We fit out interactive exhibits for museums. A media-art museum has commissioned a moving figure for one gallery: a treatment table that has turned into a reclining body and is played by music.

1. We need one figure. No series follows.
2. It must read as both table and body, with head, rib cage, pelvis and a raised limb, on a wheeled platform. At least ten movements can be played separately.
3. It takes MIDI on a five-pin DIN socket. The rib cage runs its full travel in 0.3 s or less, and the limb swings at least 25° in 1.5 s. Rhythm counts; poses need not repeat exactly.
4. The site offers 24 V DC, of which the figure may draw 20 W, and house air at 0.5 MPa on a 10 mm tube. All connections sit at the back, below 0.6 m.
5. In motion it stays within 2.5 m length, 1.1 m width and 2.5 m height. It weighs at most 180 kg, and two people roll it into place.
6. A push of 200 N at 1.5 m height must not tip it.
7. Visitors stay behind a barrier. The figure carries a stop button 0.9 to 1.3 m above the floor, with two channels to our safety relay, which cuts the 24 V. After a stop no heavy part may drop. Parts that close on each other leave 25 mm for a finger (ISO 13854).
8. It runs indoors, eight hours a day for three months. Gallery staff must be able to change any drive with hand tools.
9. Works cost is at most 60,000 euros, one-off tooling included.
10. The maker is a general exhibit and machine shop with joinery, welding, sheet metal, machining, printing, composites and painting. Foundries, moulders, platers, board houses and automation dealers are within reach.

**Design reasoning**

## What the music and the gallery ask

Three needs pull against each other: quick ribs, a heavy raised limb and only 20 W. By estimate the limb with its cradles weighs 18 kg, centred 0.3 m from its pivot: 18 × 9.81 × 0.3 = 53 N m when level. The head needs about 10 N m. The box at the front end needs about 15 N m (9 kg at 0.17 m).

I settle on 13 movements: head, six ribs, pelvis, box pitch, box swing, limb and two cradles.

## Choices that shape the figure

| Choice | Taken | Alternative, and why it loses |
|---|---|---|
| Drive | Air cylinders, 24 V valves | Gearmotors: an unbalanced limb takes 53 N m × 0.29 rad/s = 15 W before losses, which leaves 5 W for twelve other movements |
| Pose | Timed from an end of stroke | Position control: 13 sensors and proportional valves for a precision nobody asks for |
| Limb balance | 16 × 300 air cylinder on house air | Gas spring: not made to be stroked all day |
| Base housings | Sand castings, 6 mm wall | Milling from solid: 0.96 × 0.175 × 0.25 m is a 113 kg billet each |
| Spine | Sawn rails screwed to cut plates | Welded aluminium: distorts, then needs a large machine to true the pivots |

The cost aim decides the last two, and favours plain valves over servo drives.

## A long body on one column

The spine rises 14° toward the box. About 80 kg stands on the column, centred roughly 0.5 m ahead of the two rear tubes. The front tube stands 130 mm ahead of them and takes 80 × 9.81 × 0.5 / 0.13 = 3.0 kN. It is 45 mm square with a 3 mm wall. Two gussets spread its load into the 8 mm head plate.

Each side of the spine has a 20 × 40 mm rail above a 20 × 30 mm one, 95 mm between centres. About 50 kg hangs ahead of the chest. If one upper rail carried its side's whole shear over half the longest bay, it would see 245 N × 0.22 m / 5.3 cm³ = 10 MPa in bending. The pull along the rail adds about 2 MPa.

The platform is 940 × 1450 mm. With the castors swivelled inward, their contacts lie 305 mm from the middle. That distance sets the tipping limit.

## Levers in place of gearboxes

Each drive cylinder is placed so that its whole stroke makes the wanted travel. The end caps are then the stops. Values are for the push at 0.5 MPa on the least lever arm; the pull is about 85%.

| Axis | Bore × stroke | Least arm | Gives | Needs (estimate) |
|---|---|---|---|---|
| Rib | 16 × 25 | 48 mm | 4.9 N m | under 1 |
| Head | 25 × 50 | 76 mm | 18.7 N m | 10 |
| Box pitch | 40 × 50 | 117 mm | 74 N m | 15 |
| Box swing | 32 × 32 | 66 mm | 27 N m | 2 |
| Limb | 32 × 175 | 296 mm | 119 N m | 53 |
| Cradles | 16 × 25 | 38 mm | 3.8 N m | 1.5 |
| Pelvis | 32 × 15 | direct | 402 N | 30 N |

Light joints turn on dry, PTFE-lined bushes. A rib's 100 N on two 8 × 9.5 mm bushes is 0.7 MPa. At 8 mm/s that makes 0.006 MPa m/s, and such liners bear more than 1 dry, which suits long days without grease.

## A limb that must not fall

The limb cylinder reaches from the limb down to a hanger under the spine's nose. The balancer beside it pushes with 100 N on 242 to 304 mm, so it carries 24 to 30 N m and never the whole limb. Limb and box pitch have pilot-operated check valves. Their main valves vent both lines at centre, so that the checks close. The other eleven valves have closed centres.

## Close pins in plates cut apart

Paired plates share pivot pins, so their holes must line up. Shouldered register pins set the backbone plates and the keels 32 mm apart and hole to hole. Dowels in a cross tie set the nose plates.

The box floor and shelf both carry the swing pin, and each is dowelled to the box back. One dowel sits in a round hole. The other sits in a 4.05 × 6 mm slot, which gives ±1 mm along the edge but only 0.05 mm across it. The plates can then be drilled separately and still fit.

## Materials and processes for a single figure

| Pieces | Material | Process, and what it asks |
|---|---|---|
| Deck | Plywood | Routed |
| Subframe, column | S235 | Sawn tube, laser-cut plate, welded; sleeves where bolts cross tubes |
| Housings | A356 | Sand-cast; 2° draft, rounded edges, milled foot |
| Spine plates, ribs, limb plates, horns | 6061-T6 | Laser-cut outlines; pivots reamed, edges tapped |
| Cradles, yoke, neck | 6061-T6 | Milled; pocket corners 5.5 mm in the cradles |
| Rails, bars | 6061-T6 | Sawn, drilled |
| Lid, board cover, head plate | 5052-H32 | Folded; it bends more readily than 6061-T6 |
| Pins, studs, shafts | Stainless 303 | Turned |
| Bail, handles, release lever | Stainless 304 | Bent rod |
| Guide sleeves | Phosphor bronze | Turned, pressed in |
| Lead clamps | Acetal | Cut, drilled |

Cylinders, valves, rod ends, bushes, castors and the stop station are bought. Pedals, claw, floor lock and release lever are there for the look and are screwed fast. The crank hangs free.

## Air, wires and the stop

Four sockets sit on the pedestal's rear panel. Tube and leads climb two conduits into the chest. A soft-start dump valve feeds a terminal with 13 valves. The 16 mm cylinders get 4 mm tubes, the rest 6 mm, with slack at each joint.

One board turns notes into coil currents, two notes to an axis. Thirteen coils at 1 W, the dump valve at 2.5 W and the controller come to about 16 W.

The stop button's two contacts run to the site's relay. When the 24 V goes, the valves centre and the terminal vents. The balancer keeps house pressure, and air stays shut in the cylinders. Before work on the linkages the air is therefore shut off and the cylinders are bled. Since that air carries limb, head and box, each must first be propped so that it stays up even with its cylinder removed. Where the props bear, and how they are set while the air still carries the part, has to be worked out; they must be added before release.

## Building and servicing

1. Weld the subframe; fit castors, deck and housings.
2. Weld the column and bolt it through the deck.
3. Fit floor and backbone, then board and dump valve. Hang the ribs, then add side frames, valve terminal and nose.
4. Hang the head, then fit the box and the pelvis.
5. Add the limb, which is built on its shaft with both posts.
6. Add cradles, tubes and leads. Test the stop, run at 0.35 MPa, then set the throttles at 0.5 MPa.

The swinging cylinders hang on pins or studs with clips. The pelvis cylinder is held by screws. Pliers, hex keys and spanners release them. Where the rod end sits on a pressed dowel, as on the ribs, the rod is unscrewed from it.

## Check against the brief

| Target | Verdict |
|---|---|
| One figure | Met; no piece needs series tooling |
| Table and body, ten movements | Met: 13 |
| Ribs 0.3 s, limb 25° in 1.5 s | To be tested; throttles aim at 0.24 s, and 29° in 1.2 s |
| MIDI, 24 V, 20 W | Met: about 16 W |
| House air, 10 mm tube | Pressure and tube met; flow to be tested |
| Connections below 0.6 m | Met: highest at 0.53 m |
| 2.5 × 1.1 × 2.5 m | Met: about 2.2 × 0.94 × 2.2 m in motion |
| 180 kg, rolled by two | Mass to be checked with the linkage guards, for which 17 kg are left: 163 kg by summing the pieces without them, 21 kg over my 142 kg budget; rolling to be tested |
| 200 N at 1.5 m | Met: 163 × 9.81 × 0.305 / 1.5 = 325 N, and still 219 N were the weight 0.1 m off the middle |
| Stop at 0.9 to 1.3 m, two channels | Met: 1.11 m |
| No heavy part drops | To be tested; head and pelvis rely on closed valves, which may leak slowly. If either sinks, it needs check valves and a vented centre like the limb's |
| 25 mm finger gaps | Missed: the linkages are open. Before release they need screwed-on guards, which will slow a change of drive; how these clear every swinging lever and cylinder has to be worked out. The pelvis keeps 25.7 mm. The crank's rear bush is cut from 12 to 7 mm and ends flush with the box back, as does the crank shaft: a whole bush would stand 5 mm proud and leave about 21 mm, so the cut one leaves 21 + 5 = 26 mm. The release lever stays about 29 mm from the nearest screw head on the box back; 5 mm longer, it would leave 24 mm. Pelvis and crank have 1 mm or less to spare, which the scatter of plates and cylinder can use up: both gaps must be measured at assembly, and the rod extension turned longer or the nose tips trimmed to suit |
| Three months' duty | To be tested; at one stroke a second, 90 days of 8 h make 2.6 million, to be set against the rated lives of cylinders and valves |
| Drives changed with hand tools | Missed for limb, head and box, which can't be worked on safely without props. The others are to be tested; the fastenings allow it, but the rear ribs' pins sit deep between the rails |
| 60,000 euros | Not costed; served by cut plate, castings and plain valves. Pieces, patterns and hours have to be priced before release |

Weak spots that remain:

- One full cycle of every axis uses 3.4 L of free air, tubes not counted. Dense music may outrun a small compressor: the 100 L/min I reckon with give 29 such cycles a minute. The museum has yet to be asked what flow it has.
- The yoke has 0.4 mm of total end room between two rolled plates and may need fitting.
- The tie rods' screw heads bear on cast skin inside the housings, which must be dressed flat there.
- Large plates need their edges broken by hand, about 0.5 mm all round, before they are anodised or fitted.

The model still lacks the props and the linkage guards.

design.py (build123d, millimetres) builds the pieces and their assembly, and ends with product, the parts list, where each made piece names the folder of its shop programs. Part 1 of 5:

FILE: design.py
"""The Maiden: an air-driven figure built from a treatment table, played by MIDI."""
import math
from contextlib import contextmanager

from build123d import *


X, Y, Z = Vector(1, 0, 0), Vector(0, 1, 0), Vector(0, 0, 1)
SIDES = (-1, 1)
LOW = (Align.CENTER, Align.CENTER, Align.MIN)
HIGH = (Align.CENTER, Align.CENTER, Align.MAX)


def polar(radius, angle):
    return Vector(radius * math.cos(math.radians(angle)), radius * math.sin(math.radians(angle)))


def tan(angle):
    return math.tan(math.radians(angle))


def yz(point, x=0):
    return Vector(x, *tuple(point)[:2])


# ---- Standard sizes
PITCH = {3: 0.5, 4: 0.7, 5: 0.8, 6: 1, 8: 1.25, 10: 1.5, 12: 1.75, 16: 2}
CLEAR = {3: 3.4, 4: 4.5, 5: 5.5, 6: 6.6, 8: 9, 10: 11}
THREAD_DEPTH = {3: 8, 4: 11, 5: 14, 6: 17, 8: 22, 10: 25}
SOCKET_HEAD = {3: (5.5, 2.5), 4: (7, 3), 5: (8.5, 4), 6: (10, 5), 8: (13, 6), 10: (16, 8)}  # ISO 4762: head, key
BUTTON_HEAD = {3: (5.7, 1.65, 2), 4: (7.6, 2.2, 2.5), 5: (9.5, 2.75, 3), 6: (10.5, 3.3, 4), 8: (14, 4.4, 5)}  # ISO 7380: head, height, key
SUNK_HEAD = 2.24  # ISO 10642: head over thread
NUT = {6: (10, 5.2, 7), 10: (16, 8.4, 11.4)}  # ISO 7040: flats, height, and that over the nylon insert
THIN_NUT = {6: (10, 3), 10: (16, 5), 12: (18, 6), 16: (24, 8), 20: (30, 10)}  # ISO 4035
E_CLIP = {6: (4, 9, 0.7), 8: (6, 12, 0.7), 10: (8, 16, 1), 12: (9, 18.5, 1.1), 16: (12, 23, 1.3)}  # DIN 6799 by shaft: groove, outside, thickness
BUSH = {8: (10, 15, 9.5), 10: (12, 18, 12), 16: (18, 24, 12)}  # ISO 3547 by shaft: seat, flange, length
BUSH_FLANGE, BUSH_PRESS = 1, 0.04
WASHERS = {"Washer M10": (10.5, 20, 2),  # ISO 7089: bore, outside, thickness
           "Thick washer M6": (6.4, 17, 3), "Thick washer M8": (8.4, 21, 4), "Thick washer M10": (10.5, 25, 4)}  # DIN 7349, which bridge a spigot's hole
ROD_END = {6: (30, 20, 9, 10, 12), 10: (43, 28, 14, 15, 20), 12: (50, 32, 16, 18, 22)}  # ISO 12240-4: reach, ring, ball, shank, thread
PORT = {"M5": (5, 0.8, 4, 9), "G1/8": (9.73, 0.907, 6, 14), "G1/4": (13.16, 1.337, 8, 17)}  # thread, pitch, depth, throttle's body
PLAY = 0.2  # end float at each side of a pivot
PIN_FIT, PIN_HEAD, PIN_TIP, DOWEL_PRESS = 0.03, 3, 3, 0.02
PIN_FLOAT = 0.7  # before the clip, for the scatter of two rolled plates
SPIGOT = {6: 9, 8: 12, 10: 14}  # by the screw that draws it into its reamed hole
SPIGOT_FIT, SPIGOT_PRESS, SPIGOT_SHORT = 0.03, 0.04, 1  # play if it is screwed, interference if it is pressed, and how far it ends within the plate
REGISTER_D, REGISTER_BODY = 8, 12  # shouldered pins that set two cheeks hole to hole

# ---- Round air cylinders by bore: 16 and 25 to ISO 6432, 32 and 40 as that series is carried on
BARREL = {
    16: dict(tube=17.3, cap=20, cap_length=12, eye=12, pin=6, neck=9, nose=16, nose_length=17, reach=82, free=22, rod=6, thread=6, male=16, bare=6, port="M5"),
    25: dict(tube=26.5, cap=30, cap_length=16, eye=16, pin=8, neck=12, nose=22, nose_length=22, reach=104, free=28, rod=10, thread=10, male=22, bare=7, port="G1/8"),
    32: dict(tube=33.6, cap=38, cap_length=18, eye=16, pin=10, neck=15, nose=30, nose_length=26, reach=118, free=34, rod=12, thread=10, male=22, bare=7, port="G1/8"),
    40: dict(tube=41.6, cap=46, cap_length=22, eye=18, pin=12, neck=19, nose=38, nose_length=30, reach=140, free=39, rod=16, thread=12, male=24, bare=8, port="G1/4"),
}
SMALL, HEAD_RAM, SWING_RAM, LIMB_RAM, PITCH_RAM, BALANCER = (16, 25), (25, 50), (32, 32), (32, 175), (40, 50), (16, 300)  # bore, stroke
SENSED = (SWING_RAM, LIMB_RAM, PITCH_RAM)  # these have a magnet in the piston, for their reed switches
PISTON_T = 10
AIR = 0.5  # MPa


def shut_length(ram):
    """From the rear eye to the rod end's ball, with the rod drawn in."""
    size = BARREL[ram[0]]
    return size["reach"] + ram[1] + size["bare"] + ROD_END[size["thread"]][0]


def anchor(ram, lever, aim, sweep):
    """The rear eye's place, so that the whole stroke swings a lever through sweep, half to each side of aim."""
    return polar(lever * math.cos(math.radians(sweep / 2)), aim) + polar(shut_length(ram) + ram[1] / 2, aim + 90)


# ---- Platform
DECK_TOP, DECK_T, DECK_W, DECK_FRONT, DECK_BACK = 200, 22, 940, -920, 530
FRAME_TUBE, FRAME_WALL = 40, 1.5
CRUSH_D, CRUSH_SEAT = 16, 16.25  # sleeves that keep the bolts from crushing the tubes
RUNNER_X, RUNNER_FRONT, RUNNER_BACK = 340, -880, 490
FRAME_TOP = DECK_TOP - DECK_T
FRAME_BOTTOM = FRAME_TOP - FRAME_TUBE
CASTOR_Y = (-830, 420)
CASTOR_POCKET, CASTOR_POCKET_DEPTH, KEY_HOLE = 24, 13, 10  # the castors' screws lie under the deck, and a key reaches them through it
DECK_HOLES = ((-420, -760), (-185, -855), (30, -855), (-100, -710))
HOUSING_BOLT_X, HOUSING_BOLT_Y = 162, (-520, 170)
PEDESTAL_BOLT_X, PEDESTAL_BOLT_Y = 90, (-110, 170)
BEARER_Y = sorted({*HOUSING_BOLT_Y, *PEDESTAL_BOLT_Y})
DECK = Pos(0, 0, DECK_TOP)

# ---- Base housings, measured from the deck
DRAFT, CAST_WALL = 2, 6
HOOD_IN, HOOD_OUT, HOOD_H, HOOD_R, HOOD_BLEND = 140, 290, 190, 26, 5
HOODS = ((-655, -410), (60, 290))
ARM_IN, ARM_OUT, ARM_H, ARM_R, ARM_END_R = 222, 312, 250, 34, 140
ARM_FRONT, ARM_BACK = -640, 305
ARCH_FRONT, ARCH_BACK, ARCH_H, ARCH_R = -395, 20, 180, 70
BEAD_Y, BEAD_W, BEAD_T, BEAD_BLEND = -105, 38, 3, 2.5  # the collar cast round each arm
BOSS_D, BOSS_H, PAD_D, PAD_WALL = 28, 36, 22, 11
HOOD_FRONT = Pos(0, HOODS[0][0], 0) * Rot(-DRAFT, 0, 0)
TIE_WALLS = ((Pos(0, HOODS[0][1], 0) * Rot(DRAFT, 0, 0), -1), (Pos(0, HOODS[1][0], 0) * Rot(-DRAFT, 0, 0), 1))
FLANK = Pos(-ARM_OUT, 0, 0) * Rot(0, DRAFT, 0)
TIE_D, TIE_X, TIE_H = 20, 186, 145
BAIL_D, BAIL_R, BAIL_Y, BAIL_H = 10, 25, -535, 130
BAIL_PATH = [(-185, 0), (-125, 0), (-45, -72), (45, -72), (125, 0), (185, 0)]
FITTING_T = 12
PEDALS = ((-200, 62, -5), (200, 76, -2), (200, 124, 4))  # hub's x, its height, rise of the arm
PEDAL_HUB_SCREWS, PEDAL_PAD_SCREWS, PEDAL_ARM_H = (-12, 12), (108, 138), 18
PAD_W, PAD_L, PAD_T, PAD_GROOVE, PAD_GROOVE_DEPTH, PAD_GROOVES = 64, 125, 8, 6, 2, (-112, -98, -84, -70)
CLAW_Y, CLAW_SCREWS, EAR = -300, (190, 207), 14
LOCK_Y, LOCK_SCREWS, LOCK_REACH, LOCK_LUG = 62, (150, 185), 30, (90, 115)
STAY_X, STAY_EAR_H, STAY_TOE, STAY_TOE_T = 258, 36, -787, 11
STRAP_X, STRAP_L, STRAP_W, STRAP_T, STRAP_SCREWS = 310, 150, 30, 6, (-25, 60)

# ---- Spine: all that follows is measured in its frame, which rises toward the box
TILT, SPINE_Y, SPINE_Z = 14, 20, 1060
SPINE = Pos(0, SPINE_Y, SPINE_Z) * Rot(-TILT, 0, 0)
RAIL_X, RAIL_T, RAIL_BACK, RAIL_FRONT = 100, 20, 250, -1045
RAIL_IN, RAIL_OUT = RAIL_X - RAIL_T / 2, RAIL_X + RAIL_T / 2
FLOOR_TOP, FLOOR_T, FLOOR_BACK, FLOOR_FRONT = -60, 10, 290, -472
FLOOR_BOTTOM = FLOOR_TOP - FLOOR_T
RAIL_TOP, UPPER_H, LOWER_H = 70, 40, 30
UPPER_Z, LOWER_Z = RAIL_TOP - UPPER_H / 2, FLOOR_TOP + LOWER_H / 2
RAIL_Z = (UPPER_Z, LOWER_Z)
FLOOR_SCREWS = (170, 90, -205, -440)
CHEST_T, CHEST_FRONT, CHEST_TOP, CHEST_SCREWS = 10, -105, 125, (215, -75)
CLAMP_T, CLAMP_FRONT, CLAMP_SCREWS = 15, -275, (-140, -245)
HIP_T, HIP_TOP, HIP_BACK, HIP_LEG, HIP_WEB, HIP_FRONT, HIP_POCKET = 20, 108, -600, -720, (-822, -840), -900, 8
HIP_SCREWS = (-734, -805)
SLIDE_D, SLIDE_BACK, SLIDE_FRONT = 20, -200, -745
NOSE_T, NOSE_SCREWS = 12, (-865, -1025)
NOSE_IN = RAIL_IN - NOSE_T
TIE_BAR_Y, TIE_BAR_W, TIE_BAR_T, TIE_BAR_SCREWS, TIE_BAR_DOWEL = -935, 60, 20, (-18, 18), (6, 30)
RELEASE_D, RELEASE_R, RELEASE_Y = 8, 14, -831
RELEASE_PATH = [(RELEASE_Y, -35), (RELEASE_Y, -92), (-957, -108), (-1034, -60), (-1051, -60)]  # its free end leaves a finger's room to the screw heads on the box back

# ---- Pedestal and column
SLEEPER_L, BASE_T, BASE_FRONT, BASE_BACK = 264, 8, -150, 210
BASE_Z = DECK_TOP + FRAME_TUBE
BASE_TOP = BASE_Z + BASE_T
STEEL_T, CHEEK_IN, PEDESTAL_TOP, TOP_FRONT, TOP_BACK = 3, 122, 600, -40, 100
UPRIGHT_D, UPRIGHT_WALL, UPRIGHT_X, UPRIGHT_TOP = 55, 3, 75, 830
RISER_D, RISER_WALL, RISER_LAP = 48.3, 2.6, 70
UPRIGHT_GAP, CONDUIT_GAP = 1.2, 0.7  # a raw tube's play in its hole: it is pushed against the front edge and tacked, and the fillet closes the rest
RISER_Y = SPINE_Y - (UPRIGHT_D - 2 * UPRIGHT_WALL - RISER_D) / 2  # each riser lies against the front of its bore likewise
STRUT_W, STRUT_Y = 45, -110
EARTH_AT, LUG_T = (0, 30), 0.8
CONDUIT_D, CONDUIT_WALL, CONDUIT_X, CONDUIT_Z = 22, 1.5, 22, (345, 850)
CAPITAL_T, CAPITAL_W, CAPITAL_BACK, CAPITAL_FRONT = 8, 220, 60, -185
CAPITAL_BOLTS = [(x, y) for x in (-60, 60) for y in (-40, -160)]  # four M10 on a 120 square
CABLE_SLOT = (84, 42)
PANEL_FLANGE, PANEL_SCREW_Y, PANEL_SCREW_Z = 36, 77, (465, 570)
SOCKET_THREAD, SOCKET_Z, MIDI_Z = 20, 295, 530
SOCKETS = {"Air coupling": (-CONDUIT_X, SOCKET_Z), "Power socket": (28, SOCKET_Z), "Stop socket": (78, SOCKET_Z), "MIDI socket": (0, MIDI_Z)}
PANEL_HOLE, PANEL_HOLES = SOCKET_THREAD + 0.5, list(SOCKETS.values())

# ---- The emergency stop stands on the spine's right flank, 1.1 m over the floor and clear of all that moves
STOP_Y, STOP_BOX, STOP_BOX_H, STOP_BOX_FLOOR, STOP_SCREWS, STOP_GLAND = -220, 68, 53, 4, ((27, 27), (-27, -27)), (-56, 24)
STOP_NECK, STOP_HOLE = 22, 22.3  # IEC 60947-5-1, D22
STOP = SPINE * Plane((RAIL_OUT + CLAMP_T, STOP_Y, 0), x_dir=Y, z_dir=X).location


def under_capital(y):
    """The height of the column head's sloping underside."""
    return SPINE_Z + (FLOOR_BOTTOM - CAPITAL_T) / math.cos(math.radians(TILT)) - (y - SPINE_Y) * tan(TILT)


# ---- Every light joint lies between two cheeks
GAP, CHEEK_T = 32, 10
CHEEK_X, CHEEK_OUT = (GAP + CHEEK_T) / 2, GAP / 2 + CHEEK_T
HUB_W, HUB_R = GAP - 2 * (BUSH_FLANGE + PLAY), 15
FORK_SAW, BIG_FORK_SAW, YOKE_FORK_SAW, FORK_R = 63, 80, 100, 9
EYE_SPACER_WALL, EYE_SPACER_LEAD = 1, 1

# ---- Ribs on their arch
RIBS, ARCH_CENTRE, RIB_RADIUS, RIB_FIRST, RIB_STEP = 6, Vector(-322, -322), 683, -4.5, 11.5
RIB_LEVER, RIB_SWEEP, RIB_T = 50, 29, 12
RIB_SCREW_X, RIB_SCREW_Z, RIB_SEAT = 8, 41, (26, 56)
RIB_ANGLES = [RIB_FIRST + k * RIB_STEP for k in range(RIBS)]
RIB_FRAMES = [Pos(yz(ARCH_CENTRE + polar(RIB_RADIUS, 90 - a))) * Rot(-a, 0, 0) for a in RIB_ANGLES]
RIB_ANCHOR = Vector(RIB_LEVER * math.cos(math.radians(RIB_SWEEP / 2)), -shut_length(SMALL) - SMALL[1] / 2)
BACKBONE_OUT, BACKBONE_IN, BACKBONE_LEG, BACKBONE_FEET = RIB_RADIUS + 16, 510, (-225, -265), (235, 170, -245)
BACKBONE_TIES = [(RIB_FRAMES[k] * Pos(0, 88, -14)).position for k in (0, 2, 4)]
BACKBONE_REGISTERS = [Vector(0, sum(BACKBONE_LEG) / 2, 100), (RIB_FRAMES[3] * Pos(0, 88, -14)).position]

# ---- Head
HEAD_HINGE, HEAD_LEVER, HEAD_RANGE = Vector(325, 30), 80, (-26, 10)
HEAD_ANCHOR = anchor(HEAD_RAM, HEAD_LEVER, -90 - sum(HEAD_RANGE) / 2, HEAD_RANGE[1] - HEAD_RANGE[0])
NECK_SCREWS = (222, 268)
HEAD_BACK, HEAD_BOTTOM, HEAD_TOP, HEAD_W, HEAD_T, HEAD_FLANGE = 255, -100, 82, 456, 3, 62  # from the hinge
HEAD_SCREWS, HEAD_TIES = (-74, 58), ((75, 100), (128, 190))
HEAD_ROD_D, HEAD_ROD_L, HEAD_RODS = 16, 440, ((0, 167, 228), (-80, 193, 128), (0, 212, 86))
HANDLE_D, HANDLE_R, HANDLE_SPAN, HANDLE_H, HANDLE_X, HANDLE_Y = 8, 12, 88, 32, (-180, -78, 78, 180), 212

# ---- Pelvis
PELVIS_Y, PELVIS_STROKE, GUIDE_X, GUIDE_D, GUIDE_L = -725, 15, 60, 16, 106
HIP_DECK_T, HIP_DECK_L, HIP_DECK_SCREWS = 10, 150, (-60, 60)
SLEEVE_D, SLEEVE_L, SLEEVE_RIM, SLEEVE_FLANGE, SLEEVE_PRESS, GUIDE_PLAY = 22, 45, 30, 3, 0.03, 0.05
COMPACT_W, COMPACT_L, COMPACT_SCREWS, COMPACT_WH = 47, 59, 32.5, 7  # ISO 21287, 32 bore
PELVIS_GAP, PELVIS_T = 29, 10  # at its lowest 25 stay free for a finger, over flanges and screw heads (ISO 13854)
PELVIS_Z = HIP_TOP + HIP_DECK_T + PELVIS_GAP
EXTENSION_D, EXTENSION_L = 14, PELVIS_Z - HIP_TOP - COMPACT_WH
WING_X, WING_T, WING_SCREWS = 100, 20, (25, -15)

# ---- Yoke and box
BOX_W, BOX_BACK, BOX_FRONT, BOX_BOTTOM, BOX_TOP = 390, -1120, -1260, -55, 77
BOX_FRONT_T, BOX_BACK_T, BOX_SIDE_T, BOX_FLOOR_T, LID_T, LID_R, LID_SKIRT = 8, 6, 12, 10, 2, 8, 32
BOX_INSIDE = (BOX_FRONT + BOX_FRONT_T, BOX_BACK - BOX_BACK_T)
BOX_Y, BOX_L = sum(BOX_INSIDE) / 2, BOX_INSIDE[1] - BOX_INSIDE[0]
BOX_SIDE_X = BOX_W / 2 - LID_T - BOX_SIDE_T / 2
BOX_CORNERS = [(s * BOX_SIDE_X, z) for s in SIDES for z in (-36, 58)]
BOX_FLOOR_TOP, BOX_SCREWS, LID_SCREW_Z = BOX_BOTTOM + BOX_FLOOR_T, (-36, 36), 53
SHELF_Z, SHELF_W, SHELF_SCREW_X, BOX_WAY, BOX_WAY_SIZE = 19, 80, 20, (56, 50), (40, 20)
BOX_DOWEL, SHELF_DOWEL_X, FLOOR_DOWEL_X, FLOOR_SCREW_X = (4, 14), 32, 65, 130  # floor and shelf are dowelled to the back, so that their bores are in line
DOWEL_SLOT_L, DOWEL_SLOT_W, DOWEL_SLOT_LEAD = 6, BOX_DOWEL[0] + 0.05, 0.4  # of each pair the right dowel lies in a slot, which takes up the scatter of their distance
DOWEL_DEPTH = BOX_DOWEL[1] - BOX_BACK_T + 2
BOX_DOWELS = [(s * x, z + BOX_FLOOR_T / 2) for s in SIDES for x, z in ((FLOOR_DOWEL_X, BOX_BOTTOM), (SHELF_DOWEL_X, SHELF_Z))]
PITCH_HINGE, PITCH_LEVER, PITCH_AIM, BOX_SWEEP = Vector(-1058, -13), 120, -65, 24
NOSE_TIP = 15  # nose and yoke end this far before the pitch axis, which leaves 25 to the swinging box (ISO 13854)
PITCH_ANCHOR = anchor(PITCH_RAM, PITCH_LEVER, PITCH_AIM, BOX_SWEEP)
PITCH_X, PITCH_ROD_COLLAR, LEVER_T, LEVER_SCREW_Z = 48, 5, 15, 19
LEVER_X = PITCH_X + ROD_END[12][2] / 2 + PLAY + PITCH_ROD_COLLAR + LEVER_T / 2
YOKE_W, YOKE_H, YOKE_BACK = 2 * (NOSE_IN - BUSH_FLANGE - PLAY), SHELF_Z - BOX_FLOOR_TOP - 2 * (BUSH_FLANGE + PLAY), 20
SWING_Y, SWING_PIN, SWING_ANCHOR, SWING_COLLAR = -1143, Vector(-60, -76), Vector(157, -76), 12.6
SWING_Z = BOX_FLOOR_TOP + SWING_COLLAR + PLAY + BARREL[32]["eye"] / 2
CRANK_X, CRANK_Z, SHAFT_D, CRANK_BACK, CRANK_FRONT, CRANK_Y, CRANK_THROW = -105, -25, 16, BOX_BACK, -1485, -1445, 178  # shaft and rear bush end flush with the box back, which leaves 26 to the nose
GRIP_D, GRIP_END, GRIP_L = 18, 25, 56
MAST_OUT, MAST_D, MAST_L, MAST_LEAN, SOCKET_H, MAST_SCREWS = 40, 18, 360, 4, 42, ((22, 10), (22, 30))
MAST = Pos(BOX_SIDE_X + BOX_SIDE_T / 2 + MAST_OUT, -1228, 0) * Rot(MAST_LEAN, 0, 0)
MAST_CLAMP_Z, MAST_CLAMP_H, MAST_BAR_D, MAST_BAR_L, MAST_BAR_AT = 250, 112, 12, 135, (20, 98)

# ---- Posts and limb
LIMB_PIVOT, LIMB_RISE, POST_LEAN, LIMB_RANGE = Vector(-698, 465), 16, 5, (-13.2, 16.4)
POSTS = Pos(yz(LIMB_PIVOT)) * Rot(TILT - POST_LEAN, 0, 0)
LIMB = Pos(yz(LIMB_PIVOT)) * Rot(TILT - LIMB_RISE, 0, 0)
LEVEL = Pos(yz(LIMB_PIVOT)) * Rot(TILT, 0, 0)
POST_X, POST_D, FOOT_D, POST_TOP, POST_JOINT, POST_BLOCK_H = 170, 28, 35, -45, -250, 76
LEFT_POST_BOTTOM, RIGHT_POST_BOTTOM = -620, -535
SADDLE_DROPS = [(z - LIMB_PIVOT.Y) / math.cos(math.radians(TILT - POST_LEAN)) for z in RAIL_Z]
SADDLE_Y = [LIMB_PIVOT.X + (LIMB_PIVOT.Y - z) * tan(TILT - POST_LEAN) for z in RAIL_Z]
POST_BLOCK_W, POST_BLOCK_Y, POST_WAYS, SEAT_PLAY = 55, (-72, 28), (-34, -56), 0.05
POST_EYE_W, POST_EYE_REACH = 21, 66  # ISO 12240-4, M16
POST_COLLAR_D, POST_COLLAR_H, POST_COLLAR_FOOT, POST_COLLAR_NECK, POST_COLLAR_BORE = 44, 30, 12, 32, POST_D + 0.25
LIMB_X, LIMB_TOP, LIMB_BOTTOM, LIMB_END = 90, 12, -28, -600
LIMB_OUT = LIMB_X + CHEEK_T / 2
SHAFT_ENDS, HUB_D, HUB_NOSE, HUB_SCREWS, HUB_PILOT = (-245, 190), 40, 22, 15, 20
HUB_SET, SHAFT_FLAT, SHAFT_FLAT_DEPTH = 32, 16, 1  # each hub's set screw bears on a flat, which takes up the scatter of the limb's width
HUB_L = POST_X - POST_EYE_W / 2 - PIN_FLOAT - LIMB_OUT
DRUM_AT, DRUM_D, DRUM_BORE, DRUM_SCREWS, DRUM_GROOVES = Vector(-20, 112), 70, 50, 30, (40, 85, 130)
HORN_FIRST, HORN_PITCH, LARGE_HORNS, SMALL_HORNS, HORN_T, HORN_BAR = -130, 75, 3, 4, 12, 16
HORN_Y = [HORN_FIRST - k * HORN_PITCH for k in range(LARGE_HORNS + SMALL_HORNS)]
KEEL_HORNS = HORN_Y[::3]
KEEL_REGISTERS = [Vector(0, -130, -85), Vector(0, -400, -20)]
STRIP_Y, STRIP_L, STRIP_SCREWS = -372, 215, (-90, 60)
GUARD_NOSE = -615  # each guard ends behind the plane in which the outer cradle's foot rolls
GUARD_SCREWS, GUIDE_BLOCK_Y, GUIDE_BLOCK_SCREWS, GUIDE_HOLE = (-535, -560), -258, (-18, 42), (-38, -18)
LIMB_EYE, LIMB_ROD = Vector(-335, -110), Vector(-997, -68)
BALANCE_X, BALANCE_EYE, BALANCE_ROD = -51, Vector(-290, -92), Vector(-1000, -165)
HANGER_T, HANGER_COLLAR = 20, 5.6
HANGER_X = -(ROD_END[10][2] / 2 + PLAY + HANGER_COLLAR + HANGER_T / 2)
CHECK_VALVE_AT, CHECK_VALVE_SCREWS = (-400, -68), (-15, 15)

# ---- Cradles
INNER_CRADLE, OUTER_CRADLE = (210, 196, 94), (168, 164, 74)  # width, height, depth of the hollow
CRADLE_T, CRADLE_HORN, CRADLE_WEB, CRADLE_RIM, CRADLE_BASE, CRADLE_BAYS, CRADLE_SCREW_X = 48, 16, 8, 8, 24, 4, 66
CRADLE_LIP, CRADLE_GROOVE_R, CRADLE_GROOVE_DEPTH, CRADLE_GROOVE_DROP = 5, 7, 4, 12  # across the outside of each horn
CRADLE_LEVER, CRADLE_SWEEP, CRADLE_AIM, CRADLE_SEAT, CRADLE_FOOT_T, CRADLE_FOOT_SCREW = 40, 36, -110, 26, 8, 14
INNER_AT, INNER_YAW, INNER_MID = Vector(-285, -83, 88), 46, -10
INNER = LEVEL * Pos(INNER_AT) * Rot(0, 0, INNER_YAW)
INNER_ANCHOR = anchor(SMALL, CRADLE_LEVER, CRADLE_AIM + INNER_MID, CRADLE_SWEEP)
INNER_TIES, OUTRIGGER_T, OUTRIGGER_PIN = (-15, 29), 30, -215
OUTER_AT, OUTER_DIP, OUTER_ROLL = Vector(-648, -28), 26, -18
OUTER = Pos(yz(OUTER_AT)) * Rot(OUTER_DIP, 0, 0) * Rot(0, 0, 90)
OUTER_ANCHOR = anchor(SMALL, CRADLE_LEVER, CRADLE_AIM, CRADLE_SWEEP)
OUTER_TIE_Z, TOE_Y, TOE_SCREWS = -70, -48, (-34, -54)
TIP_ROD_D, TIP_ROD_L, TIP_ROD_RISE, TIP_ROD_AT = 12, 270, 13, Vector(-80, -14)
TIP_SEAT, TOE_T = 30, 20
TIP_SCREW = TIP_ROD_AT + polar(TIP_SEAT / 2, -TIP_ROD_RISE)
PEG_D, PEG_L, PEG_AT = 12, 80, (-20, 12)

# ---- Valves and board
TERMINAL_Y, STATION_PITCH, STATIONS, BLANKS, TERMINAL_H, VALVE_H, TERMINAL_SCREWS = -165, 16, range(-7, 9), (-1, 0, 1), 32, 36, (-48, 48)
VALVE_X = [k * STATION_PITCH for k in STATIONS if k not in BLANKS]
DUMP_AT, DUMP_SCREWS, DUMP_BRANCH = (-58, -270), (-26, 26), (-15, 14, 58)
BOARD_Y, BOARD_W, BOARD_L, BOARD_T, BOARD_R, STANDOFF_H = -390, 130, 100, 1.6, 3, 8
BOARD_HOLES = [(s * (BOARD_W / 2 - 5), t * (BOARD_L / 2 - 5)) for s in SIDES for t in SIDES]
PLUG_Y, PLUG_Z = 48.5, 4  # the mouths of the board's sockets
BOARD_PLUGS = {"dump": (-34, 1), "power": (-20, 1), "MIDI": (-4, 1), "valves": (32, 1),  # x, and the edge that each faces
               "pitch 1": (-15, -1), "pitch 2": (-3, -1), "swing 2": (9, -1), "swing 1": (21, -1), "limb 1": (33, -1), "limb 2": (45, -1)}
LEAD_D = {"dump": 4, "power": 6, "stop": 5, "MIDI": 5, "valves": 10}  # the reed switches' leads are 3
LEAD_H, LEAD_SQUEEZE, LEAD_CLAMP_T = STANDOFF_H + BOARD_T + PLUG_Z, 0.3, 10
LEAD_CLAMP_Y, LEAD_CLAMP_SCREWS = 72, {1: (-43, 50), -1: (-24, 54)}  # at each end of the board
TUBE_CLIPS = {13: 170, 16: -420}  # bundle, and its place on the right upper rail
COVER_W, COVER_H, COVER_L, COVER_T, COVER_FOOT, COVER_SCREWS = 144, 44, 130, 1.5, 89, [(s * 82, t * 35) for s in SIDES for t in SIDES]


# ======================================================================================================================
# Features


def outline(corners, mode=Mode.ADD):
    """A polygon of (u, v) or (u, v, radius) corners, in the open sketch."""
    corners = [tuple(c) for c in corners]
    with BuildLine() as line:
        FilletPolyline(*[c[:2] for c in corners], radius=[c[2] if len(c) > 2 else 0 for c in corners], close=True)
    make_face(line.edges(), mode=mode)


def mirrored(half):
    """The corners of a symmetric outline, from those right of its axis."""
    return [*half, *[(-u, *rest) for u, *rest in reversed(half)]]


def disc(centre, radius, mode=Mode.ADD):
    with Locations(tuple(centre)[:2]):
        Circle(radius, mode=mode)


def slot(start, end, width, mode=Mode.ADD):
    start, end = Vector(*tuple(start)[:2]), Vector(*tuple(end)[:2])
    SlotCenterPoint((start + end) / 2, end, width, mode=mode)


def drill(points, along, d, depth, thread=0, ream=False, blind=False, sink=0):
    """Holes that enter at the points. A blind one ends in the drill's point, a blind thread also in two pitches of core hole."""
    run_on = 2 * PITCH[d] if thread and blind else 0
    core = d - PITCH[d] if thread else d
    mouth = [(sink / 2, 0), (d / 2, (sink - d) / 2)] if sink else [(d / 2, 0)]
    end = [(core / 2, depth), (core / 2, depth + run_on)] if run_on else []
    tip = depth + run_on + (0.3 * core if blind else 0)
    rim = [(0, -1), (mouth[0][0], -1), *mouth, (d / 2, depth), *end, (0, tip)]
    tool = Solid.revolve(Face(Wire.make_polygon([(r, 0, z) for r, z in rim])), 360, Axis.Z)
    add([Plane(Vector(p), z_dir=along).location * tool for p in points], mode=Mode.SUBTRACT)


def clearance(points, along, m, depth, sunk=False):
    drill(points, along, CLEAR[m], depth, sink=round(SUNK_HEAD * m, 1) if sunk else 0)


def tapped(points, along, m, through=0):
    drill(points, along, m, through or THREAD_DEPTH[m], thread=m, blind=not through)


def reamed(points, along, d, depth, blind=False):
    drill(points, along, d, depth, ream=True, blind=blind, sink=d + 0.8)


def dowel_seat(point, along, d, depth):
    drill([point], along, d - DOWEL_PRESS, depth, ream=True, sink=d + 0.8)


def spigot_seat(points, along, m, depth):
    reamed(points, along, SPIGOT[m], depth)


def spacer_seat(points, pin):
    """Through a cheek, for the shouldered spacer of a cylinder's eye."""
    reamed(points, -X, pin + 2 * EYE_SPACER_WALL, CHEEK_T)


def turned(profile):
    """A solid of revolution about z, from (radius, z) corners."""
    with BuildSketch(Plane.XZ) as section:
        outline(profile)
    revolve(section.sketch, Axis.Z)


def hexagon(flats, low, high, mode=Mode.ADD):
    with BuildSketch(Plane.XY.offset(low)) as section:
        RegularPolygon(flats / 2, 6, major_radius=False)
    extrude(section.sketch, high - low, mode=mode)


def rod(d, low, high, mode=Mode.ADD, plane=Plane.XY):
    with Locations(plane.offset(low)):
        Cylinder(d / 2, high - low, align=LOW, mode=mode)


def block(xs, ys, zs, mode=Mode.ADD):
    with Locations(tuple(sum(span) / 2 for span in (xs, ys, zs))):
        Box(*(abs(b - a) for a, b in (xs, ys, zs)), mode=mode)


def bent(path, radius, d):
    """Round rod along a path in the xz plane."""
    with BuildLine(Plane.XZ) as line:
        FilletPolyline(*path, radius=radius)
    way = line.wire()
    with BuildSketch(Plane(way @ 0, z_dir=way % 0)) as section:
        Circle(d / 2)
    sweep(section.sketch, way)


def at(frame, *point):
    return (frame * Pos(*point)).position


def way(frame, direction):
    return at(frame, direction) - frame.position


def facing(point, direction):
    return Plane(Vector(point), z_dir=direction).location


# ======================================================================================================================
# Platform and base


def make_deck():
    with BuildPart() as deck:
        with BuildSketch():
            outline([(s * DECK_W / 2, y, 5) for s, y in ((-1, DECK_FRONT), (1, DECK_FRONT), (1, DECK_BACK), (-1, DECK_BACK))])
        extrude(amount=-DECK_T)
        drill([(s * RUNNER_X, y, -DECK_T) for s in SIDES for y in CASTOR_Y], Z, CASTOR_POCKET, CASTOR_POCKET_DEPTH, blind=True)
        drill([(s * RUNNER_X, y, 0) for s in SIDES for y in CASTOR_Y] + [(x, y, 0) for x, y in DECK_HOLES], -Z, KEY_HOLE, DECK_T)
        clearance([(s * HOUSING_BOLT_X, y, 0) for s in SIDES for y in HOUSING_BOLT_Y], -Z, 10, DECK_T)
        clearance([(s * PEDESTAL_BOLT_X, y, 0) for s in SIDES for y in PEDESTAL_BOLT_Y], -Z, 10, DECK_T)
        drill([(STRAP_X + x, STAY_TOE, 0) for x in STRAP_SCREWS], -Z, 3.5, 16, blind=True)
    return deck.part


def square_tube(plane, low, high, size=FRAME_TUBE, wall=FRAME_WALL):
    with BuildSketch(plane.offset(low)) as section:
        RectangleRounded(size, size, 2 * wall)
        RectangleRounded(size - 2 * wall, size - 2 * wall, wall, mode=Mode.SUBTRACT)
    extrude(section.sketch, high - low)


def make_runner():
    with BuildPart() as runner:
        square_tube(Plane.ZX, RUNNER_FRONT, RUNNER_BACK)
        drill([(0, y, FRAME_TUBE / 2) for y in CASTOR_Y], -Z, CRUSH_SEAT, FRAME_TUBE)
    return runner.part


def make_bearer():
    half = RUNNER_X - FRAME_TUBE / 2
    with BuildPart() as bearer:
        square_tube(Plane.YZ, -half, half)
        drill([(s * x, 0, FRAME_TUBE / 2) for s in SIDES for x in (HOUSING_BOLT_X, PEDESTAL_BOLT_X)], -Z, CRUSH_SEAT, FRAME_TUBE)
    return bearer.part


def make_sleeper():
    with BuildPart() as sleeper:
        square_tube(Plane.YZ, -SLEEPER_L / 2, SLEEPER_L / 2)
        drill([(s * PEDESTAL_BOLT_X, 0, FRAME_TUBE / 2) for s in SIDES], -Z, CRUSH_SEAT, FRAME_TUBE)
    return sleeper.part


def make_crush_sleeve():
    with BuildPart() as sleeve:
        ring(CLEAR[10], CRUSH_D, FRAME_TUBE)
    return sleeve.part


def housing_form(side, wall=0, below=0):
    """A rounded arm between two hoods: the outside, or with wall the room within; below carries it on under the deck."""
    inset = wall / math.cos(math.radians(DRAFT))

    def drafted(x0, x1, y0, y1, height):
        block((x0 + inset, x1 - inset), (y0 + inset, y1 - inset), (-below, height - wall))
        draft(faces().filter_by(Axis.Z, reverse=True), Plane.XY, DRAFT)

    def off_foot(edges):
        return [e for e in edges if e.center().Z > 1]

    with BuildPart() as arm:
        drafted(ARM_IN, ARM_OUT, ARM_FRONT, ARM_BACK, ARM_H)
        fillet(off_foot(arm.edges().filter_by(Axis.X)), ARM_END_R - wall)
        flanks = arm.faces().sort_by(Axis.X)
        fillet(off_foot(flanks[0].edges() + flanks[-1].edges()), ARM_R - wall)
    hoods = []
    for front, back in HOODS:
        with BuildPart() as hood:
            drafted(HOOD_IN, HOOD_OUT, front, back, HOOD_H)
            fillet(off_foot(hood.edges()), HOOD_R - wall)
        hoods.append(hood.part)
    whole = arm.part + hoods
    if not wall:
        whole = whole.solid().fillet(HOOD_BLEND, off_foot(new_edges(arm.part, *hoods, combined=whole)))
    with BuildPart() as bead:
        drafted(ARM_IN - BEAD_T, ARM_OUT + BEAD_T, BEAD_Y - BEAD_W / 2, BEAD_Y + BEAD_W / 2, ARM_H + BEAD_T)
        fillet(off_foot(bead.edges().filter_by(Axis.Y)), ARM_R + BEAD_T - wall)
    plain, whole = whole, whole + bead.part
    whole = whole.solid().fillet(BEAD_BLEND, off_foot(new_edges(plain, bead.part, combined=whole)))
    return whole if side > 0 else mirror(whole, Plane.YZ)


def housing_arch(side, below=0):
    with BuildPart() as arch:
        with BuildSketch(Plane.YZ.offset(side * (ARM_IN + ARM_OUT) / 2)):
            outline([(ARCH_FRONT, -below - 1), (ARCH_FRONT + 10, ARCH_H, ARCH_R), (ARCH_BACK - 10, ARCH_H, ARCH_R), (ARCH_BACK, -below - 1)])
        extrude(amount=(ARM_OUT - ARM_IN) / 2 + 15, both=True)
    return arch.part


def housing_bosses(side, below=0):
    with BuildPart() as bosses:
        with Locations([(side * HOUSING_BOLT_X, y, -below) for y in HOUSING_BOLT_Y]):
            Cylinder(BOSS_D / 2 + 5, BOSS_H + below, align=LOW)
        fillet(bosses.edges().group_by(Axis.Z)[-1], 6)
        with Locations([facing(point + inward, inward) for point, inward, _ in fitting_holes(side)]):
            Cone(PAD_D / 2 + 4, PAD_D / 2, PAD_WALL - 1, align=LOW)
    return bosses.part


def fitting_holes(side):
    """Where pedals, stay, claw and floor lock are screwed on: point, way in, thread."""
    back = way(HOOD_FRONT, Y)
    holes = [(at(pedal_frame(*p), x, 0, 0) + back * FITTING_T / 2, back, 6) for p in PEDALS if p[0] * side > 0 for x in PEDAL_HUB_SCREWS]
    if side > 0:
        return holes + [(at(HOOD_FRONT, STAY_X, 0, STAY_EAR_H), back, 5)]
    return holes + [(at(FLANK, 0, y, h), way(FLANK, X), 5) for y, heights in ((CLAW_Y, CLAW_SCREWS), (LOCK_Y, LOCK_SCREWS)) for h in heights]


def pedal_frame(x, height, rise):
    return HOOD_FRONT * Pos(x, -FITTING_T / 2, height) * Rot(0, 0, 0 if x > 0 else 180) * Rot(0, -rise, 0)


def housing(side):
    form, room, arch, bosses = housing_form(side), housing_form(side, CAST_WALL, 5), housing_arch(side), housing_bosses(side)
    with BuildPart() as casting:
        add(form)
        add(room - bosses, mode=Mode.SUBTRACT)
        add(arch, mode=Mode.SUBTRACT)
        tapped([(side * HOUSING_BOLT_X, y, 0) for y in HOUSING_BOLT_Y], Z, 10)
        drill([(side * HOOD_IN, BAIL_Y, BAIL_H)], side * X, BAIL_D + 1, 2 * CAST_WALL)
        for wall, inward in TIE_WALLS:
            clearance([at(wall, side * TIE_X, 0, TIE_H)], way(wall, inward * Y), 6, CAST_WALL)
        for point, inward, m in fitting_holes(side):
            tapped([point], inward, m, PAD_WALL)
    return casting.part


def make_left_housing():
    return housing(-1)


def make_right_housing():
    return housing(1)


def make_tie_rod():
    with BuildPart() as tie:
        rod(TIE_D, HOODS[0][1] - 20, HOODS[1][0] + 20, plane=Plane.ZX)
        for wall, inward in TIE_WALLS:
            end, normal = at(wall, 0, 0, TIE_H), way(wall, -inward * Y)
            split(bisect_by=Plane((0, end.Y, 0), z_dir=normal))
            tapped([(0, end.Y, 0)], normal, 6)
    return tie.part


def make_bail():
    with BuildPart() as bail:
        bent(BAIL_PATH, BAIL_R, BAIL_D)
    return bail.part


def make_pedal_arm():
    top = PEDAL_ARM_H / 2
    with BuildPart() as arm:
        with BuildSketch(Plane.XZ):
            outline([(-24, -20, 12), (24, -20, 10), (44, -top - 4, 20), (155, -top - 4, 8), (155, top), (40, top, 10), (24, 20, 10), (-24, 20, 12)])
        extrude(amount=FITTING_T / 2, both=True)
        clearance([(x, -FITTING_T / 2, 0) for x in PEDAL_HUB_SCREWS], Y, 6, FITTING_T)
        tapped([(x, 0, top) for x in PEDAL_PAD_SCREWS], -Z, 5)
    return arm.part


def make_pedal_pad():
    with BuildPart() as pad:
        with BuildSketch():
            outline([(-PAD_W / 2, 2, 3), (-PAD_W / 2, -PAD_L, 12), (PAD_W / 2, -PAD_L, 12), (PAD_W / 2, 2, 3)])
        extrude(amount=PAD_T)
        with Locations([(0, y, PAD_T) for y in PAD_GROOVES]):
            Box(PAD_W, PAD_GROOVE, 2 * PAD_GROOVE_DEPTH, mode=Mode.SUBTRACT)
        clearance([(s * (PEDAL_PAD_SCREWS[1] - PEDAL_PAD_SCREWS[0]) / 2, -FITTING_T / 2, PAD_T) for s in SIDES], -Z, 5, PAD_T)
    return pad.part


def make_claw():
    prongs = [corner for root, tip in ((-92, -122), (-58, -78), (-24, -26)) for corner in ((root - 8, 52, 4), (tip - 7, 4, 4), (tip + 7, 4, 4), (root + 8, 52, 4))]
    with BuildPart() as claw:
        with BuildSketch(Plane.XZ):
            outline([(0, 215), (-EAR, 215, 3), (-EAR, 180, 6), (-62, 112, 6), (-100, 112, 8), *prongs, (-12, 112, 8), (-34, 112, 4), (0, 165, 10)])
        extrude(amount=FITTING_T / 2, both=True)
        clearance([(-EAR, 0, h) for h in CLAW_SCREWS], X, 5, EAR)
    return claw.part


def make_floor_lock():
    low, high = LOCK_LUG
    with BuildPart() as lock:
        with BuildSketch(Plane.XZ):
            outline([(0, low), (0, 226), (-44, 226, 6), (-44, 204, 4), (-EAR, 200, 5), (-EAR, high, 3), (-44, high, 3), (-44, low, 3)])
        extrude(amount=10, both=True)
        clearance([(-EAR, 0, h) for h in LOCK_SCREWS], X, 5, EAR)
        tapped([(-LOCK_REACH, 0, high)], -Z, 12, high - low)
    return lock.part


def make_stay():
    def on_wall(out, h, r=0):
        return (at(HOOD_FRONT, 0, -out, h).Y, at(HOOD_FRONT, 0, -out, h).Z, r)

    with BuildPart() as stay:
        with BuildSketch(Plane.YZ):
            outline([on_wall(0, 10), on_wall(0, 46), on_wall(EAR, 46, 3), on_wall(EAR, 27, 3), (STAY_TOE + 14, STRAP_T + STAY_TOE_T), (STAY_TOE - 12, STRAP_T + STAY_TOE_T, 5),
                     (STAY_TOE - 12, STRAP_T), (STAY_TOE + 20, STRAP_T)])
        extrude(amount=FITTING_T / 2, both=True)
        clearance([at(HOOD_FRONT, 0, -EAR, STAY_EAR_H)], way(HOOD_FRONT, Y), 5, EAR)
        clearance([(0, STAY_TOE, STRAP_T + STAY_TOE_T)], -Z, 4, STAY_TOE_T)
    return stay.part


def make_strap():
    with BuildPart() as strap:
        with BuildSketch():
            RectangleRounded(STRAP_L, STRAP_W, 3)
        extrude(amount=STRAP_T)
        drill([(x, 0, STRAP_T) for x in STRAP_SCREWS], -Z, 5.5, STRAP_T, sink=10)
        tapped([(STAY_X - STRAP_X, 0, STRAP_T)], -Z, 4, STRAP_T)
    return strap.part


# ======================================================================================================================
# Pedestal and column: one steel weldment


def tube_hole(x, d, gap):
    disc((x, SPINE_Y + gap / 2), (d + gap) / 2, Mode.SUBTRACT)


def make_base_plate():
    with BuildPart() as plate:
        with BuildSketch():
            with Locations((0, (BASE_FRONT + BASE_BACK) / 2)):
                RectangleRounded(SLEEPER_L, BASE_BACK - BASE_FRONT + 16, 8)
            with Locations([(s * PEDESTAL_BOLT_X, y) for s in SIDES for y in PEDESTAL_BOLT_Y]):
                Circle(CLEAR[10] / 2, mode=Mode.SUBTRACT)
            for s in SIDES:  # the uprights stand in these, flush with the underside
                tube_hole(s * UPRIGHT_X, UPRIGHT_D, UPRIGHT_GAP)
            disc((0, STRUT_Y), 7, Mode.SUBTRACT)  # vent for the front upright
            with Locations((0, 128), (0, -40)):
                RectangleRounded(130, 60, 20, mode=Mode.SUBTRACT)
        extrude(amount=BASE_T)
        tapped([(*EARTH_AT, BASE_T)], -Z, 5, BASE_T)
    return plate.part


def make_pedestal_cheek():
    height = PEDESTAL_TOP - BASE_TOP
    with BuildPart() as cheek:
        with BuildSketch(Plane.YZ):
            outline([(BASE_FRONT, 0), (BASE_BACK, 0), (BASE_BACK, 115, 60), (TOP_BACK + 12, height, 12), (TOP_FRONT - 18, height, 25), (BASE_FRONT, 100, 60)])
            for z in PANEL_SCREW_Z:
                disc((PANEL_SCREW_Y, z - BASE_TOP), CLEAR[3] / 2, Mode.SUBTRACT)
        extrude(amount=STEEL_T / 2, both=True)
    return cheek.part


def make_pedestal_top():
    with BuildPart() as top:
        with BuildSketch():
            with Locations((0, (TOP_FRONT + TOP_BACK) / 2)):
                Rectangle(2 * CHEEK_IN, TOP_BACK - TOP_FRONT)
            for s in SIDES:
                tube_hole(s * UPRIGHT_X, UPRIGHT_D, UPRIGHT_GAP)
                tube_hole(s * CONDUIT_X, CONDUIT_D, CONDUIT_GAP)
        extrude(amount=-STEEL_T)
    return top.part


def make_panel():
    t, end = STEEL_T, TOP_BACK - PANEL_FLANGE
    with BuildPart() as panel:
        with BuildSketch(Plane.XY.offset(BASE_TOP + 12)):
            outline(mirrored([(CHEEK_IN, end), (CHEEK_IN, TOP_BACK, 2 * t)]) + mirrored([(CHEEK_IN - t, end), (CHEEK_IN - t, TOP_BACK - t, t)])[::-1])
        extrude(amount=PEDESTAL_TOP - BASE_TOP - 18)
        with Locations([facing((x, TOP_BACK, z), -Y) for x, z in PANEL_HOLES]):
            Cylinder(PANEL_HOLE / 2, t, align=LOW, mode=Mode.SUBTRACT)
        for s in SIDES:
            tapped([(s * CHEEK_IN, PANEL_SCREW_Y, z) for z in PANEL_SCREW_Z], -s * X, 3, t)
    return panel.part


def make_upright():
    with BuildPart() as upright:
        rod(UPRIGHT_D, 0, UPRIGHT_TOP - BASE_Z)
        rod(UPRIGHT_D - 2 * UPRIGHT_WALL, 0, UPRIGHT_TOP - BASE_Z, Mode.SUBTRACT)
    return upright.part


def make_riser():
    height = under_capital(RISER_Y) - UPRIGHT_TOP + RISER_LAP
    with BuildPart() as riser:
        rod(RISER_D, 0, height + 20)
        rod(RISER_D - 2 * RISER_WALL, 0, height + 20, Mode.SUBTRACT)
        split(bisect_by=Plane((0, 0, height), z_dir=way(SPINE, -Z)))
    return riser.part


def make_front_upright():
    height = under_capital(STRUT_Y) - BASE_TOP
    with BuildPart() as upright:
        square_tube(Plane.XY, 0, height + 20, STRUT_W, UPRIGHT_WALL)
        split(bisect_by=Plane((0, 0, height), z_dir=way(SPINE, -Z)))
    return upright.part


def make_conduit():
    with BuildPart() as conduit:
        rod(CONDUIT_D, 0, CONDUIT_Z[1] - CONDUIT_Z[0])
        rod(CONDUIT_D - 2 * CONDUIT_WALL, 0, CONDUIT_Z[1] - CONDUIT_Z[0], Mode.SUBTRACT)
    return conduit.part


def make_knee():
    with BuildPart() as knee:
        with BuildSketch(Plane.YZ):
            outline([(-52, under_capital(-52)), (-172, under_capital(-172)), (-178, 950, 30), (-150, 905, 20), (-72, 905, 15)])
        extrude(amount=STEEL_T / 2, both=True)
    return knee.part


def make_capital():
    with BuildPart() as capital:
        with BuildSketch():
            outline(mirrored([(80, CAPITAL_FRONT, 15), (80, -50, 30), (CAPITAL_W / 2, -15, 20), (CAPITAL_W / 2, CAPITAL_BACK, 15)]))
            with Locations(CAPITAL_BOLTS):
                Circle(CLEAR[10] / 2, mode=Mode.SUBTRACT)
            with Locations((0, SPINE_Y)):
                SlotOverall(*CABLE_SLOT, mode=Mode.SUBTRACT)
        extrude(amount=-CAPITAL_T)
    return capital.part

# ======================================================================================================================
# Spine


def make_spine_floor():
    with BuildPart() as floor:
        with BuildSketch():
            with Locations((0, (FLOOR_BACK + FLOOR_FRONT) / 2)):
                RectangleRounded(2 * RAIL_OUT, FLOOR_BACK - FLOOR_FRONT, 5)
            with Locations((0, SPINE_Y)):
                SlotOverall(*CABLE_SLOT, mode=Mode.SUBTRACT)
            for s in SIDES:
                slot((s * 58, 90), (s * 58, 250), 48, Mode.SUBTRACT)
            slot((0, -75), (0, -125), 76, Mode.SUBTRACT)
            slot((58, -215), (58, -285), 44, Mode.SUBTRACT)
            with Locations((0, BOARD_Y)):  # air for the board
                RectangleRounded(96, 96, 12, mode=Mode.SUBTRACT)
        extrude(amount=-FLOOR_T)
        clearance([(x, y, 0) for x, y in CAPITAL_BOLTS], -Z, 10, FLOOR_T)
        clearance([(s * RAIL_X, y, 0) for s in SIDES for y in FLOOR_SCREWS] + [(0, y, 0) for y in NECK_SCREWS], -Z, 8, FLOOR_T)
        clearance([(s * CHEEK_X, y, 0) for s in SIDES for y in BACKBONE_FEET], -Z, 6, FLOOR_T)
        tapped([(x, BOARD_Y + y, 0) for x, y in BOARD_HOLES], -Z, 3, FLOOR_T)
        tapped([(x, BOARD_Y + y, 0) for x, y in COVER_SCREWS + [(x, s * LEAD_CLAMP_Y) for s in SIDES for x in LEAD_CLAMP_SCREWS[s]]], -Z, 4, FLOOR_T)
        tapped([(DUMP_AT[0], DUMP_AT[1] + y, 0) for y in DUMP_SCREWS], -Z, 5, FLOOR_T)
    return floor.part


def rail(height, saddle_y):
    block((-RAIL_T / 2, RAIL_T / 2), (RAIL_FRONT, RAIL_BACK), (-height / 2, height / 2))
    clearance([(RAIL_T / 2, y, 0) for y in CHEST_SCREWS + CLAMP_SCREWS + HIP_SCREWS + NOSE_SCREWS], -X, 6, RAIL_T)
    clearance([(RAIL_T / 2, saddle_y, 0)], -X, 8, RAIL_T)


def make_upper_rail():
    with BuildPart() as bar:
        rail(UPPER_H, SADDLE_Y[0])
        tapped([(0, y, UPPER_H / 2) for y in (*(TERMINAL_Y + y for y in TERMINAL_SCREWS), *TUBE_CLIPS.values())], -Z, 5)
    return bar.part


def make_lower_rail():
    with BuildPart() as bar:
        rail(LOWER_H, SADDLE_Y[1])
        tapped([(0, y, -LOWER_H / 2) for y in FLOOR_SCREWS], Z, 8)
    return bar.part


def make_slide_rod():
    with BuildPart() as bar:
        rod(SLIDE_D, SLIDE_FRONT, SLIDE_BACK, plane=Plane.ZX)
        clearance([(SLIDE_D / 2, y, 0) for y in (CLAMP_SCREWS[1], HIP_SCREWS[0])], -X, 6, SLIDE_D)
    return bar.part


def make_chest_plate():
    with BuildPart() as plate:
        with BuildSketch(Plane.YZ):
            outline([(CHEST_FRONT, FLOOR_BOTTOM), (RAIL_BACK, FLOOR_BOTTOM, 6), (RAIL_BACK, RAIL_TOP, 6), (195, RAIL_TOP, 20), (125, CHEST_TOP, 30), (-30, CHEST_TOP, 30),
                     (CHEST_FRONT, RAIL_TOP + 8, 4)])
        extrude(amount=CHEST_T / 2, both=True)
        tapped([(CHEST_T / 2, y, z) for y in CHEST_SCREWS for z in RAIL_Z], -X, 6, CHEST_T)
    return plate.part


def make_rail_block():
    with BuildPart() as plate:
        with BuildSketch(Plane.YZ):
            outline([(CHEST_FRONT - 2, FLOOR_BOTTOM, 3), (CHEST_FRONT - 2, RAIL_TOP - 1, 3), (CLAMP_FRONT - 12, RAIL_TOP - 1, 5), (CLAMP_FRONT, FLOOR_BOTTOM, 5)])
        extrude(amount=CLAMP_T / 2, both=True)
        tapped([(CLAMP_T / 2, y, z) for y in CLAMP_SCREWS for z in RAIL_Z] + [(CLAMP_T / 2, CLAMP_SCREWS[1], 0)], -X, 6, CLAMP_T)
        drill([(CLAMP_T / 2, STOP_Y + y, z) for y, z in STOP_SCREWS], -X, 4, 10, thread=4, blind=True)
    return plate.part


HIP_RECESS = [(HIP_BACK + 20, HIP_TOP - 10), (HIP_WEB[0], HIP_TOP - 10, 28), (HIP_WEB[0], FLOOR_TOP - 30), (HIP_BACK + 20, FLOOR_TOP - 30)]


def hip_plate(side):
    """Its inner face lies at x = 0; a recess in the outer one leaves a flange and a web."""
    bottom = FLOOR_TOP - 7
    with BuildPart() as plate:
        with BuildSketch(Plane.YZ):
            outline([(HIP_BACK, RAIL_TOP - 2, 4), (HIP_BACK, HIP_TOP, 4), (HIP_FRONT, HIP_TOP, 3), (HIP_FRONT, HIP_TOP - 12, 3), (HIP_WEB[1], HIP_TOP - 12, 25),
                     (HIP_WEB[1], bottom, 3), (HIP_LEG, bottom, 4), (HIP_LEG, RAIL_TOP - 2, 10)])
        extrude(amount=side * HIP_T)
        with BuildSketch(Plane.YZ.offset(side * HIP_T)):
            outline(HIP_RECESS)
        extrude(amount=-side * HIP_POCKET, mode=Mode.SUBTRACT)
        tapped([(0, y, z) for y in HIP_SCREWS for z in RAIL_Z] + [(0, HIP_SCREWS[0], 0)], side * X, 6, HIP_T - HIP_POCKET)
        tapped([(side * (HIP_T - HIP_POCKET) / 2, PELVIS_Y + y, HIP_TOP) for y in HIP_DECK_SCREWS], -Z, 6)
        if side < 0:
            drill([(-HIP_T / 2, RELEASE_Y, bottom)], Z, RELEASE_D + 0.2, RELEASE_PATH[0][1] - bottom + 1, blind=True)
            tapped([(-HIP_T, RELEASE_Y, LOWER_Z - 8)], X, 5, HIP_T / 2 - 2)
    return plate.part


def make_left_hip_plate():
    return hip_plate(-1)


def make_right_hip_plate():
    return hip_plate(1)


def make_release_lever():
    with BuildPart() as lever:
        bent(RELEASE_PATH, RELEASE_R, RELEASE_D)
    return lever.part


def make_nose_plate():
    """Its holes are set out from the top edge, on which the nose tie is dowelled."""
    tip, tail, (dowel_d, dowel_l) = PITCH_HINGE.X - NOSE_TIP, SLIDE_FRONT + 3, TIE_BAR_DOWEL
    with BuildPart() as plate:
        with BuildSketch(Plane.YZ):
            outline([(tail, -24, 8), (tail, 21, 8), (-820, 21, 12), (-850, RAIL_TOP, 10), (RAIL_FRONT, RAIL_TOP, 5), (tip, PITCH_HINGE.Y + 10, 16), (tip, PITCH_HINGE.Y - 10, 16),
                     (RAIL_FRONT, FLOOR_TOP, 5), (-850, FLOOR_TOP, 10), (-820, -24, 12)])
        extrude(amount=NOSE_T / 2, both=True)
        tapped([(NOSE_T / 2, y, z) for y in NOSE_SCREWS for z in RAIL_Z], -X, 6, NOSE_T)
        tapped([(0, TIE_BAR_Y + y, RAIL_TOP) for y in TIE_BAR_SCREWS], -Z, 6)
        reamed([(0, TIE_BAR_Y, RAIL_TOP)], -Z, dowel_d, dowel_l - TIE_BAR_T + 2, blind=True)
        spigot_seat([yz(PITCH_HINGE + PITCH_ANCHOR, NOSE_T / 2)], -X, 10, NOSE_T)
        reamed([yz(PITCH_HINGE, NOSE_T / 2)], -X, 16, NOSE_T)
    return plate.part


def make_nose_tie():
    with BuildPart() as tie:
        block((-RAIL_IN - 4, RAIL_IN + 4), (-TIE_BAR_W / 2, TIE_BAR_W / 2), (0, TIE_BAR_T))
        clearance([(s * (RAIL_IN - NOSE_T / 2), y, TIE_BAR_T) for s in SIDES for y in TIE_BAR_SCREWS], -Z, 6, TIE_BAR_T)
        clearance([(HANGER_X, y, TIE_BAR_T) for y in TIE_BAR_SCREWS], -Z, 8, TIE_BAR_T)
        for s in SIDES:
            dowel_seat((s * (RAIL_IN - NOSE_T / 2), 0, TIE_BAR_T), -Z, TIE_BAR_DOWEL[0], TIE_BAR_T)
        tapped([(PITCH_X, y, TIE_BAR_T) for y in CHECK_VALVE_SCREWS], -Z, 5, TIE_BAR_T)
    return tie.part


def make_hanger():
    back, front = TIE_BAR_Y + TIE_BAR_W / 2, TIE_BAR_Y - TIE_BAR_W / 2
    with BuildPart() as hanger:
        with BuildSketch(Plane.YZ):
            outline([(back, RAIL_TOP), (front, RAIL_TOP), (front, LIMB_ROD.Y + 14, 15), (LIMB_ROD.X - 24, LIMB_ROD.Y + 14, 10), (BALANCE_ROD.X - 22, BALANCE_ROD.Y - 24, 10),
                     (BALANCE_ROD.X + 30, BALANCE_ROD.Y - 24, 10), (back - 20, -70, 60)])
        extrude(amount=HANGER_T / 2, both=True)
        tapped([(0, TIE_BAR_Y + y, RAIL_TOP) for y in TIE_BAR_SCREWS], -Z, 8)
        spigot_seat([yz(LIMB_ROD, HANGER_T / 2)], -X, 8, HANGER_T)
        spigot_seat([yz(BALANCE_ROD, -HANGER_T / 2)], X, 6, HANGER_T)
    return hanger.part


def make_board():
    with BuildPart() as board:
        with BuildSketch():
            RectangleRounded(BOARD_W, BOARD_L, BOARD_R)
            with Locations(BOARD_HOLES):
                Circle(1.6, mode=Mode.SUBTRACT)
        extrude(amount=BOARD_T)
    return board.part


def make_board_cover():
    t, half = COVER_T, COVER_W / 2
    with BuildPart() as cover:
        with BuildSketch(Plane.XZ):
            outer = mirrored([(half, COVER_H, 2 * t), (half, t, t), (COVER_FOOT, t)][::-1])
            inner = mirrored([(half - t, COVER_H - t, t), (half - t, 0, 2 * t), (COVER_FOOT, 0)][::-1])
            outline(outer + inner[::-1])
        extrude(amount=COVER_L / 2, both=True)
        with Locations([(x, y, 0) for x, y in COVER_SCREWS]):
            Cylinder(CLEAR[4] / 2, t, align=LOW, mode=Mode.SUBTRACT)
    return cover.part


def lead_clamp(end):
    """One of two like bars that grip the leads at an end of the board."""
    left, right = LEAD_CLAMP_SCREWS[end]
    with BuildPart() as bar:
        with BuildSketch(Plane.XZ):
            outline([(left - 6, 0, 1), (right + 6, 0, 1), (right + 6, LEAD_H), (left - 6, LEAD_H)])
            for name, (x, edge) in BOARD_PLUGS.items():
                if edge == end:
                    disc((x, LEAD_H), (LEAD_D.get(name, 3) - LEAD_SQUEEZE) / 2, Mode.SUBTRACT)
        extrude(amount=LEAD_CLAMP_T / 2, both=True)
        clearance([(x, 0, LEAD_H) for x in (left, right)], -Z, 4, LEAD_H)
    return bar.part


def make_supply_lead_clamp():
    return lead_clamp(1)


def make_reed_lead_clamp():
    return lead_clamp(-1)


# ======================================================================================================================
# Ribs and head


def flat(frame, y, z):
    return tuple(at(frame, 0, y, z))[1:]
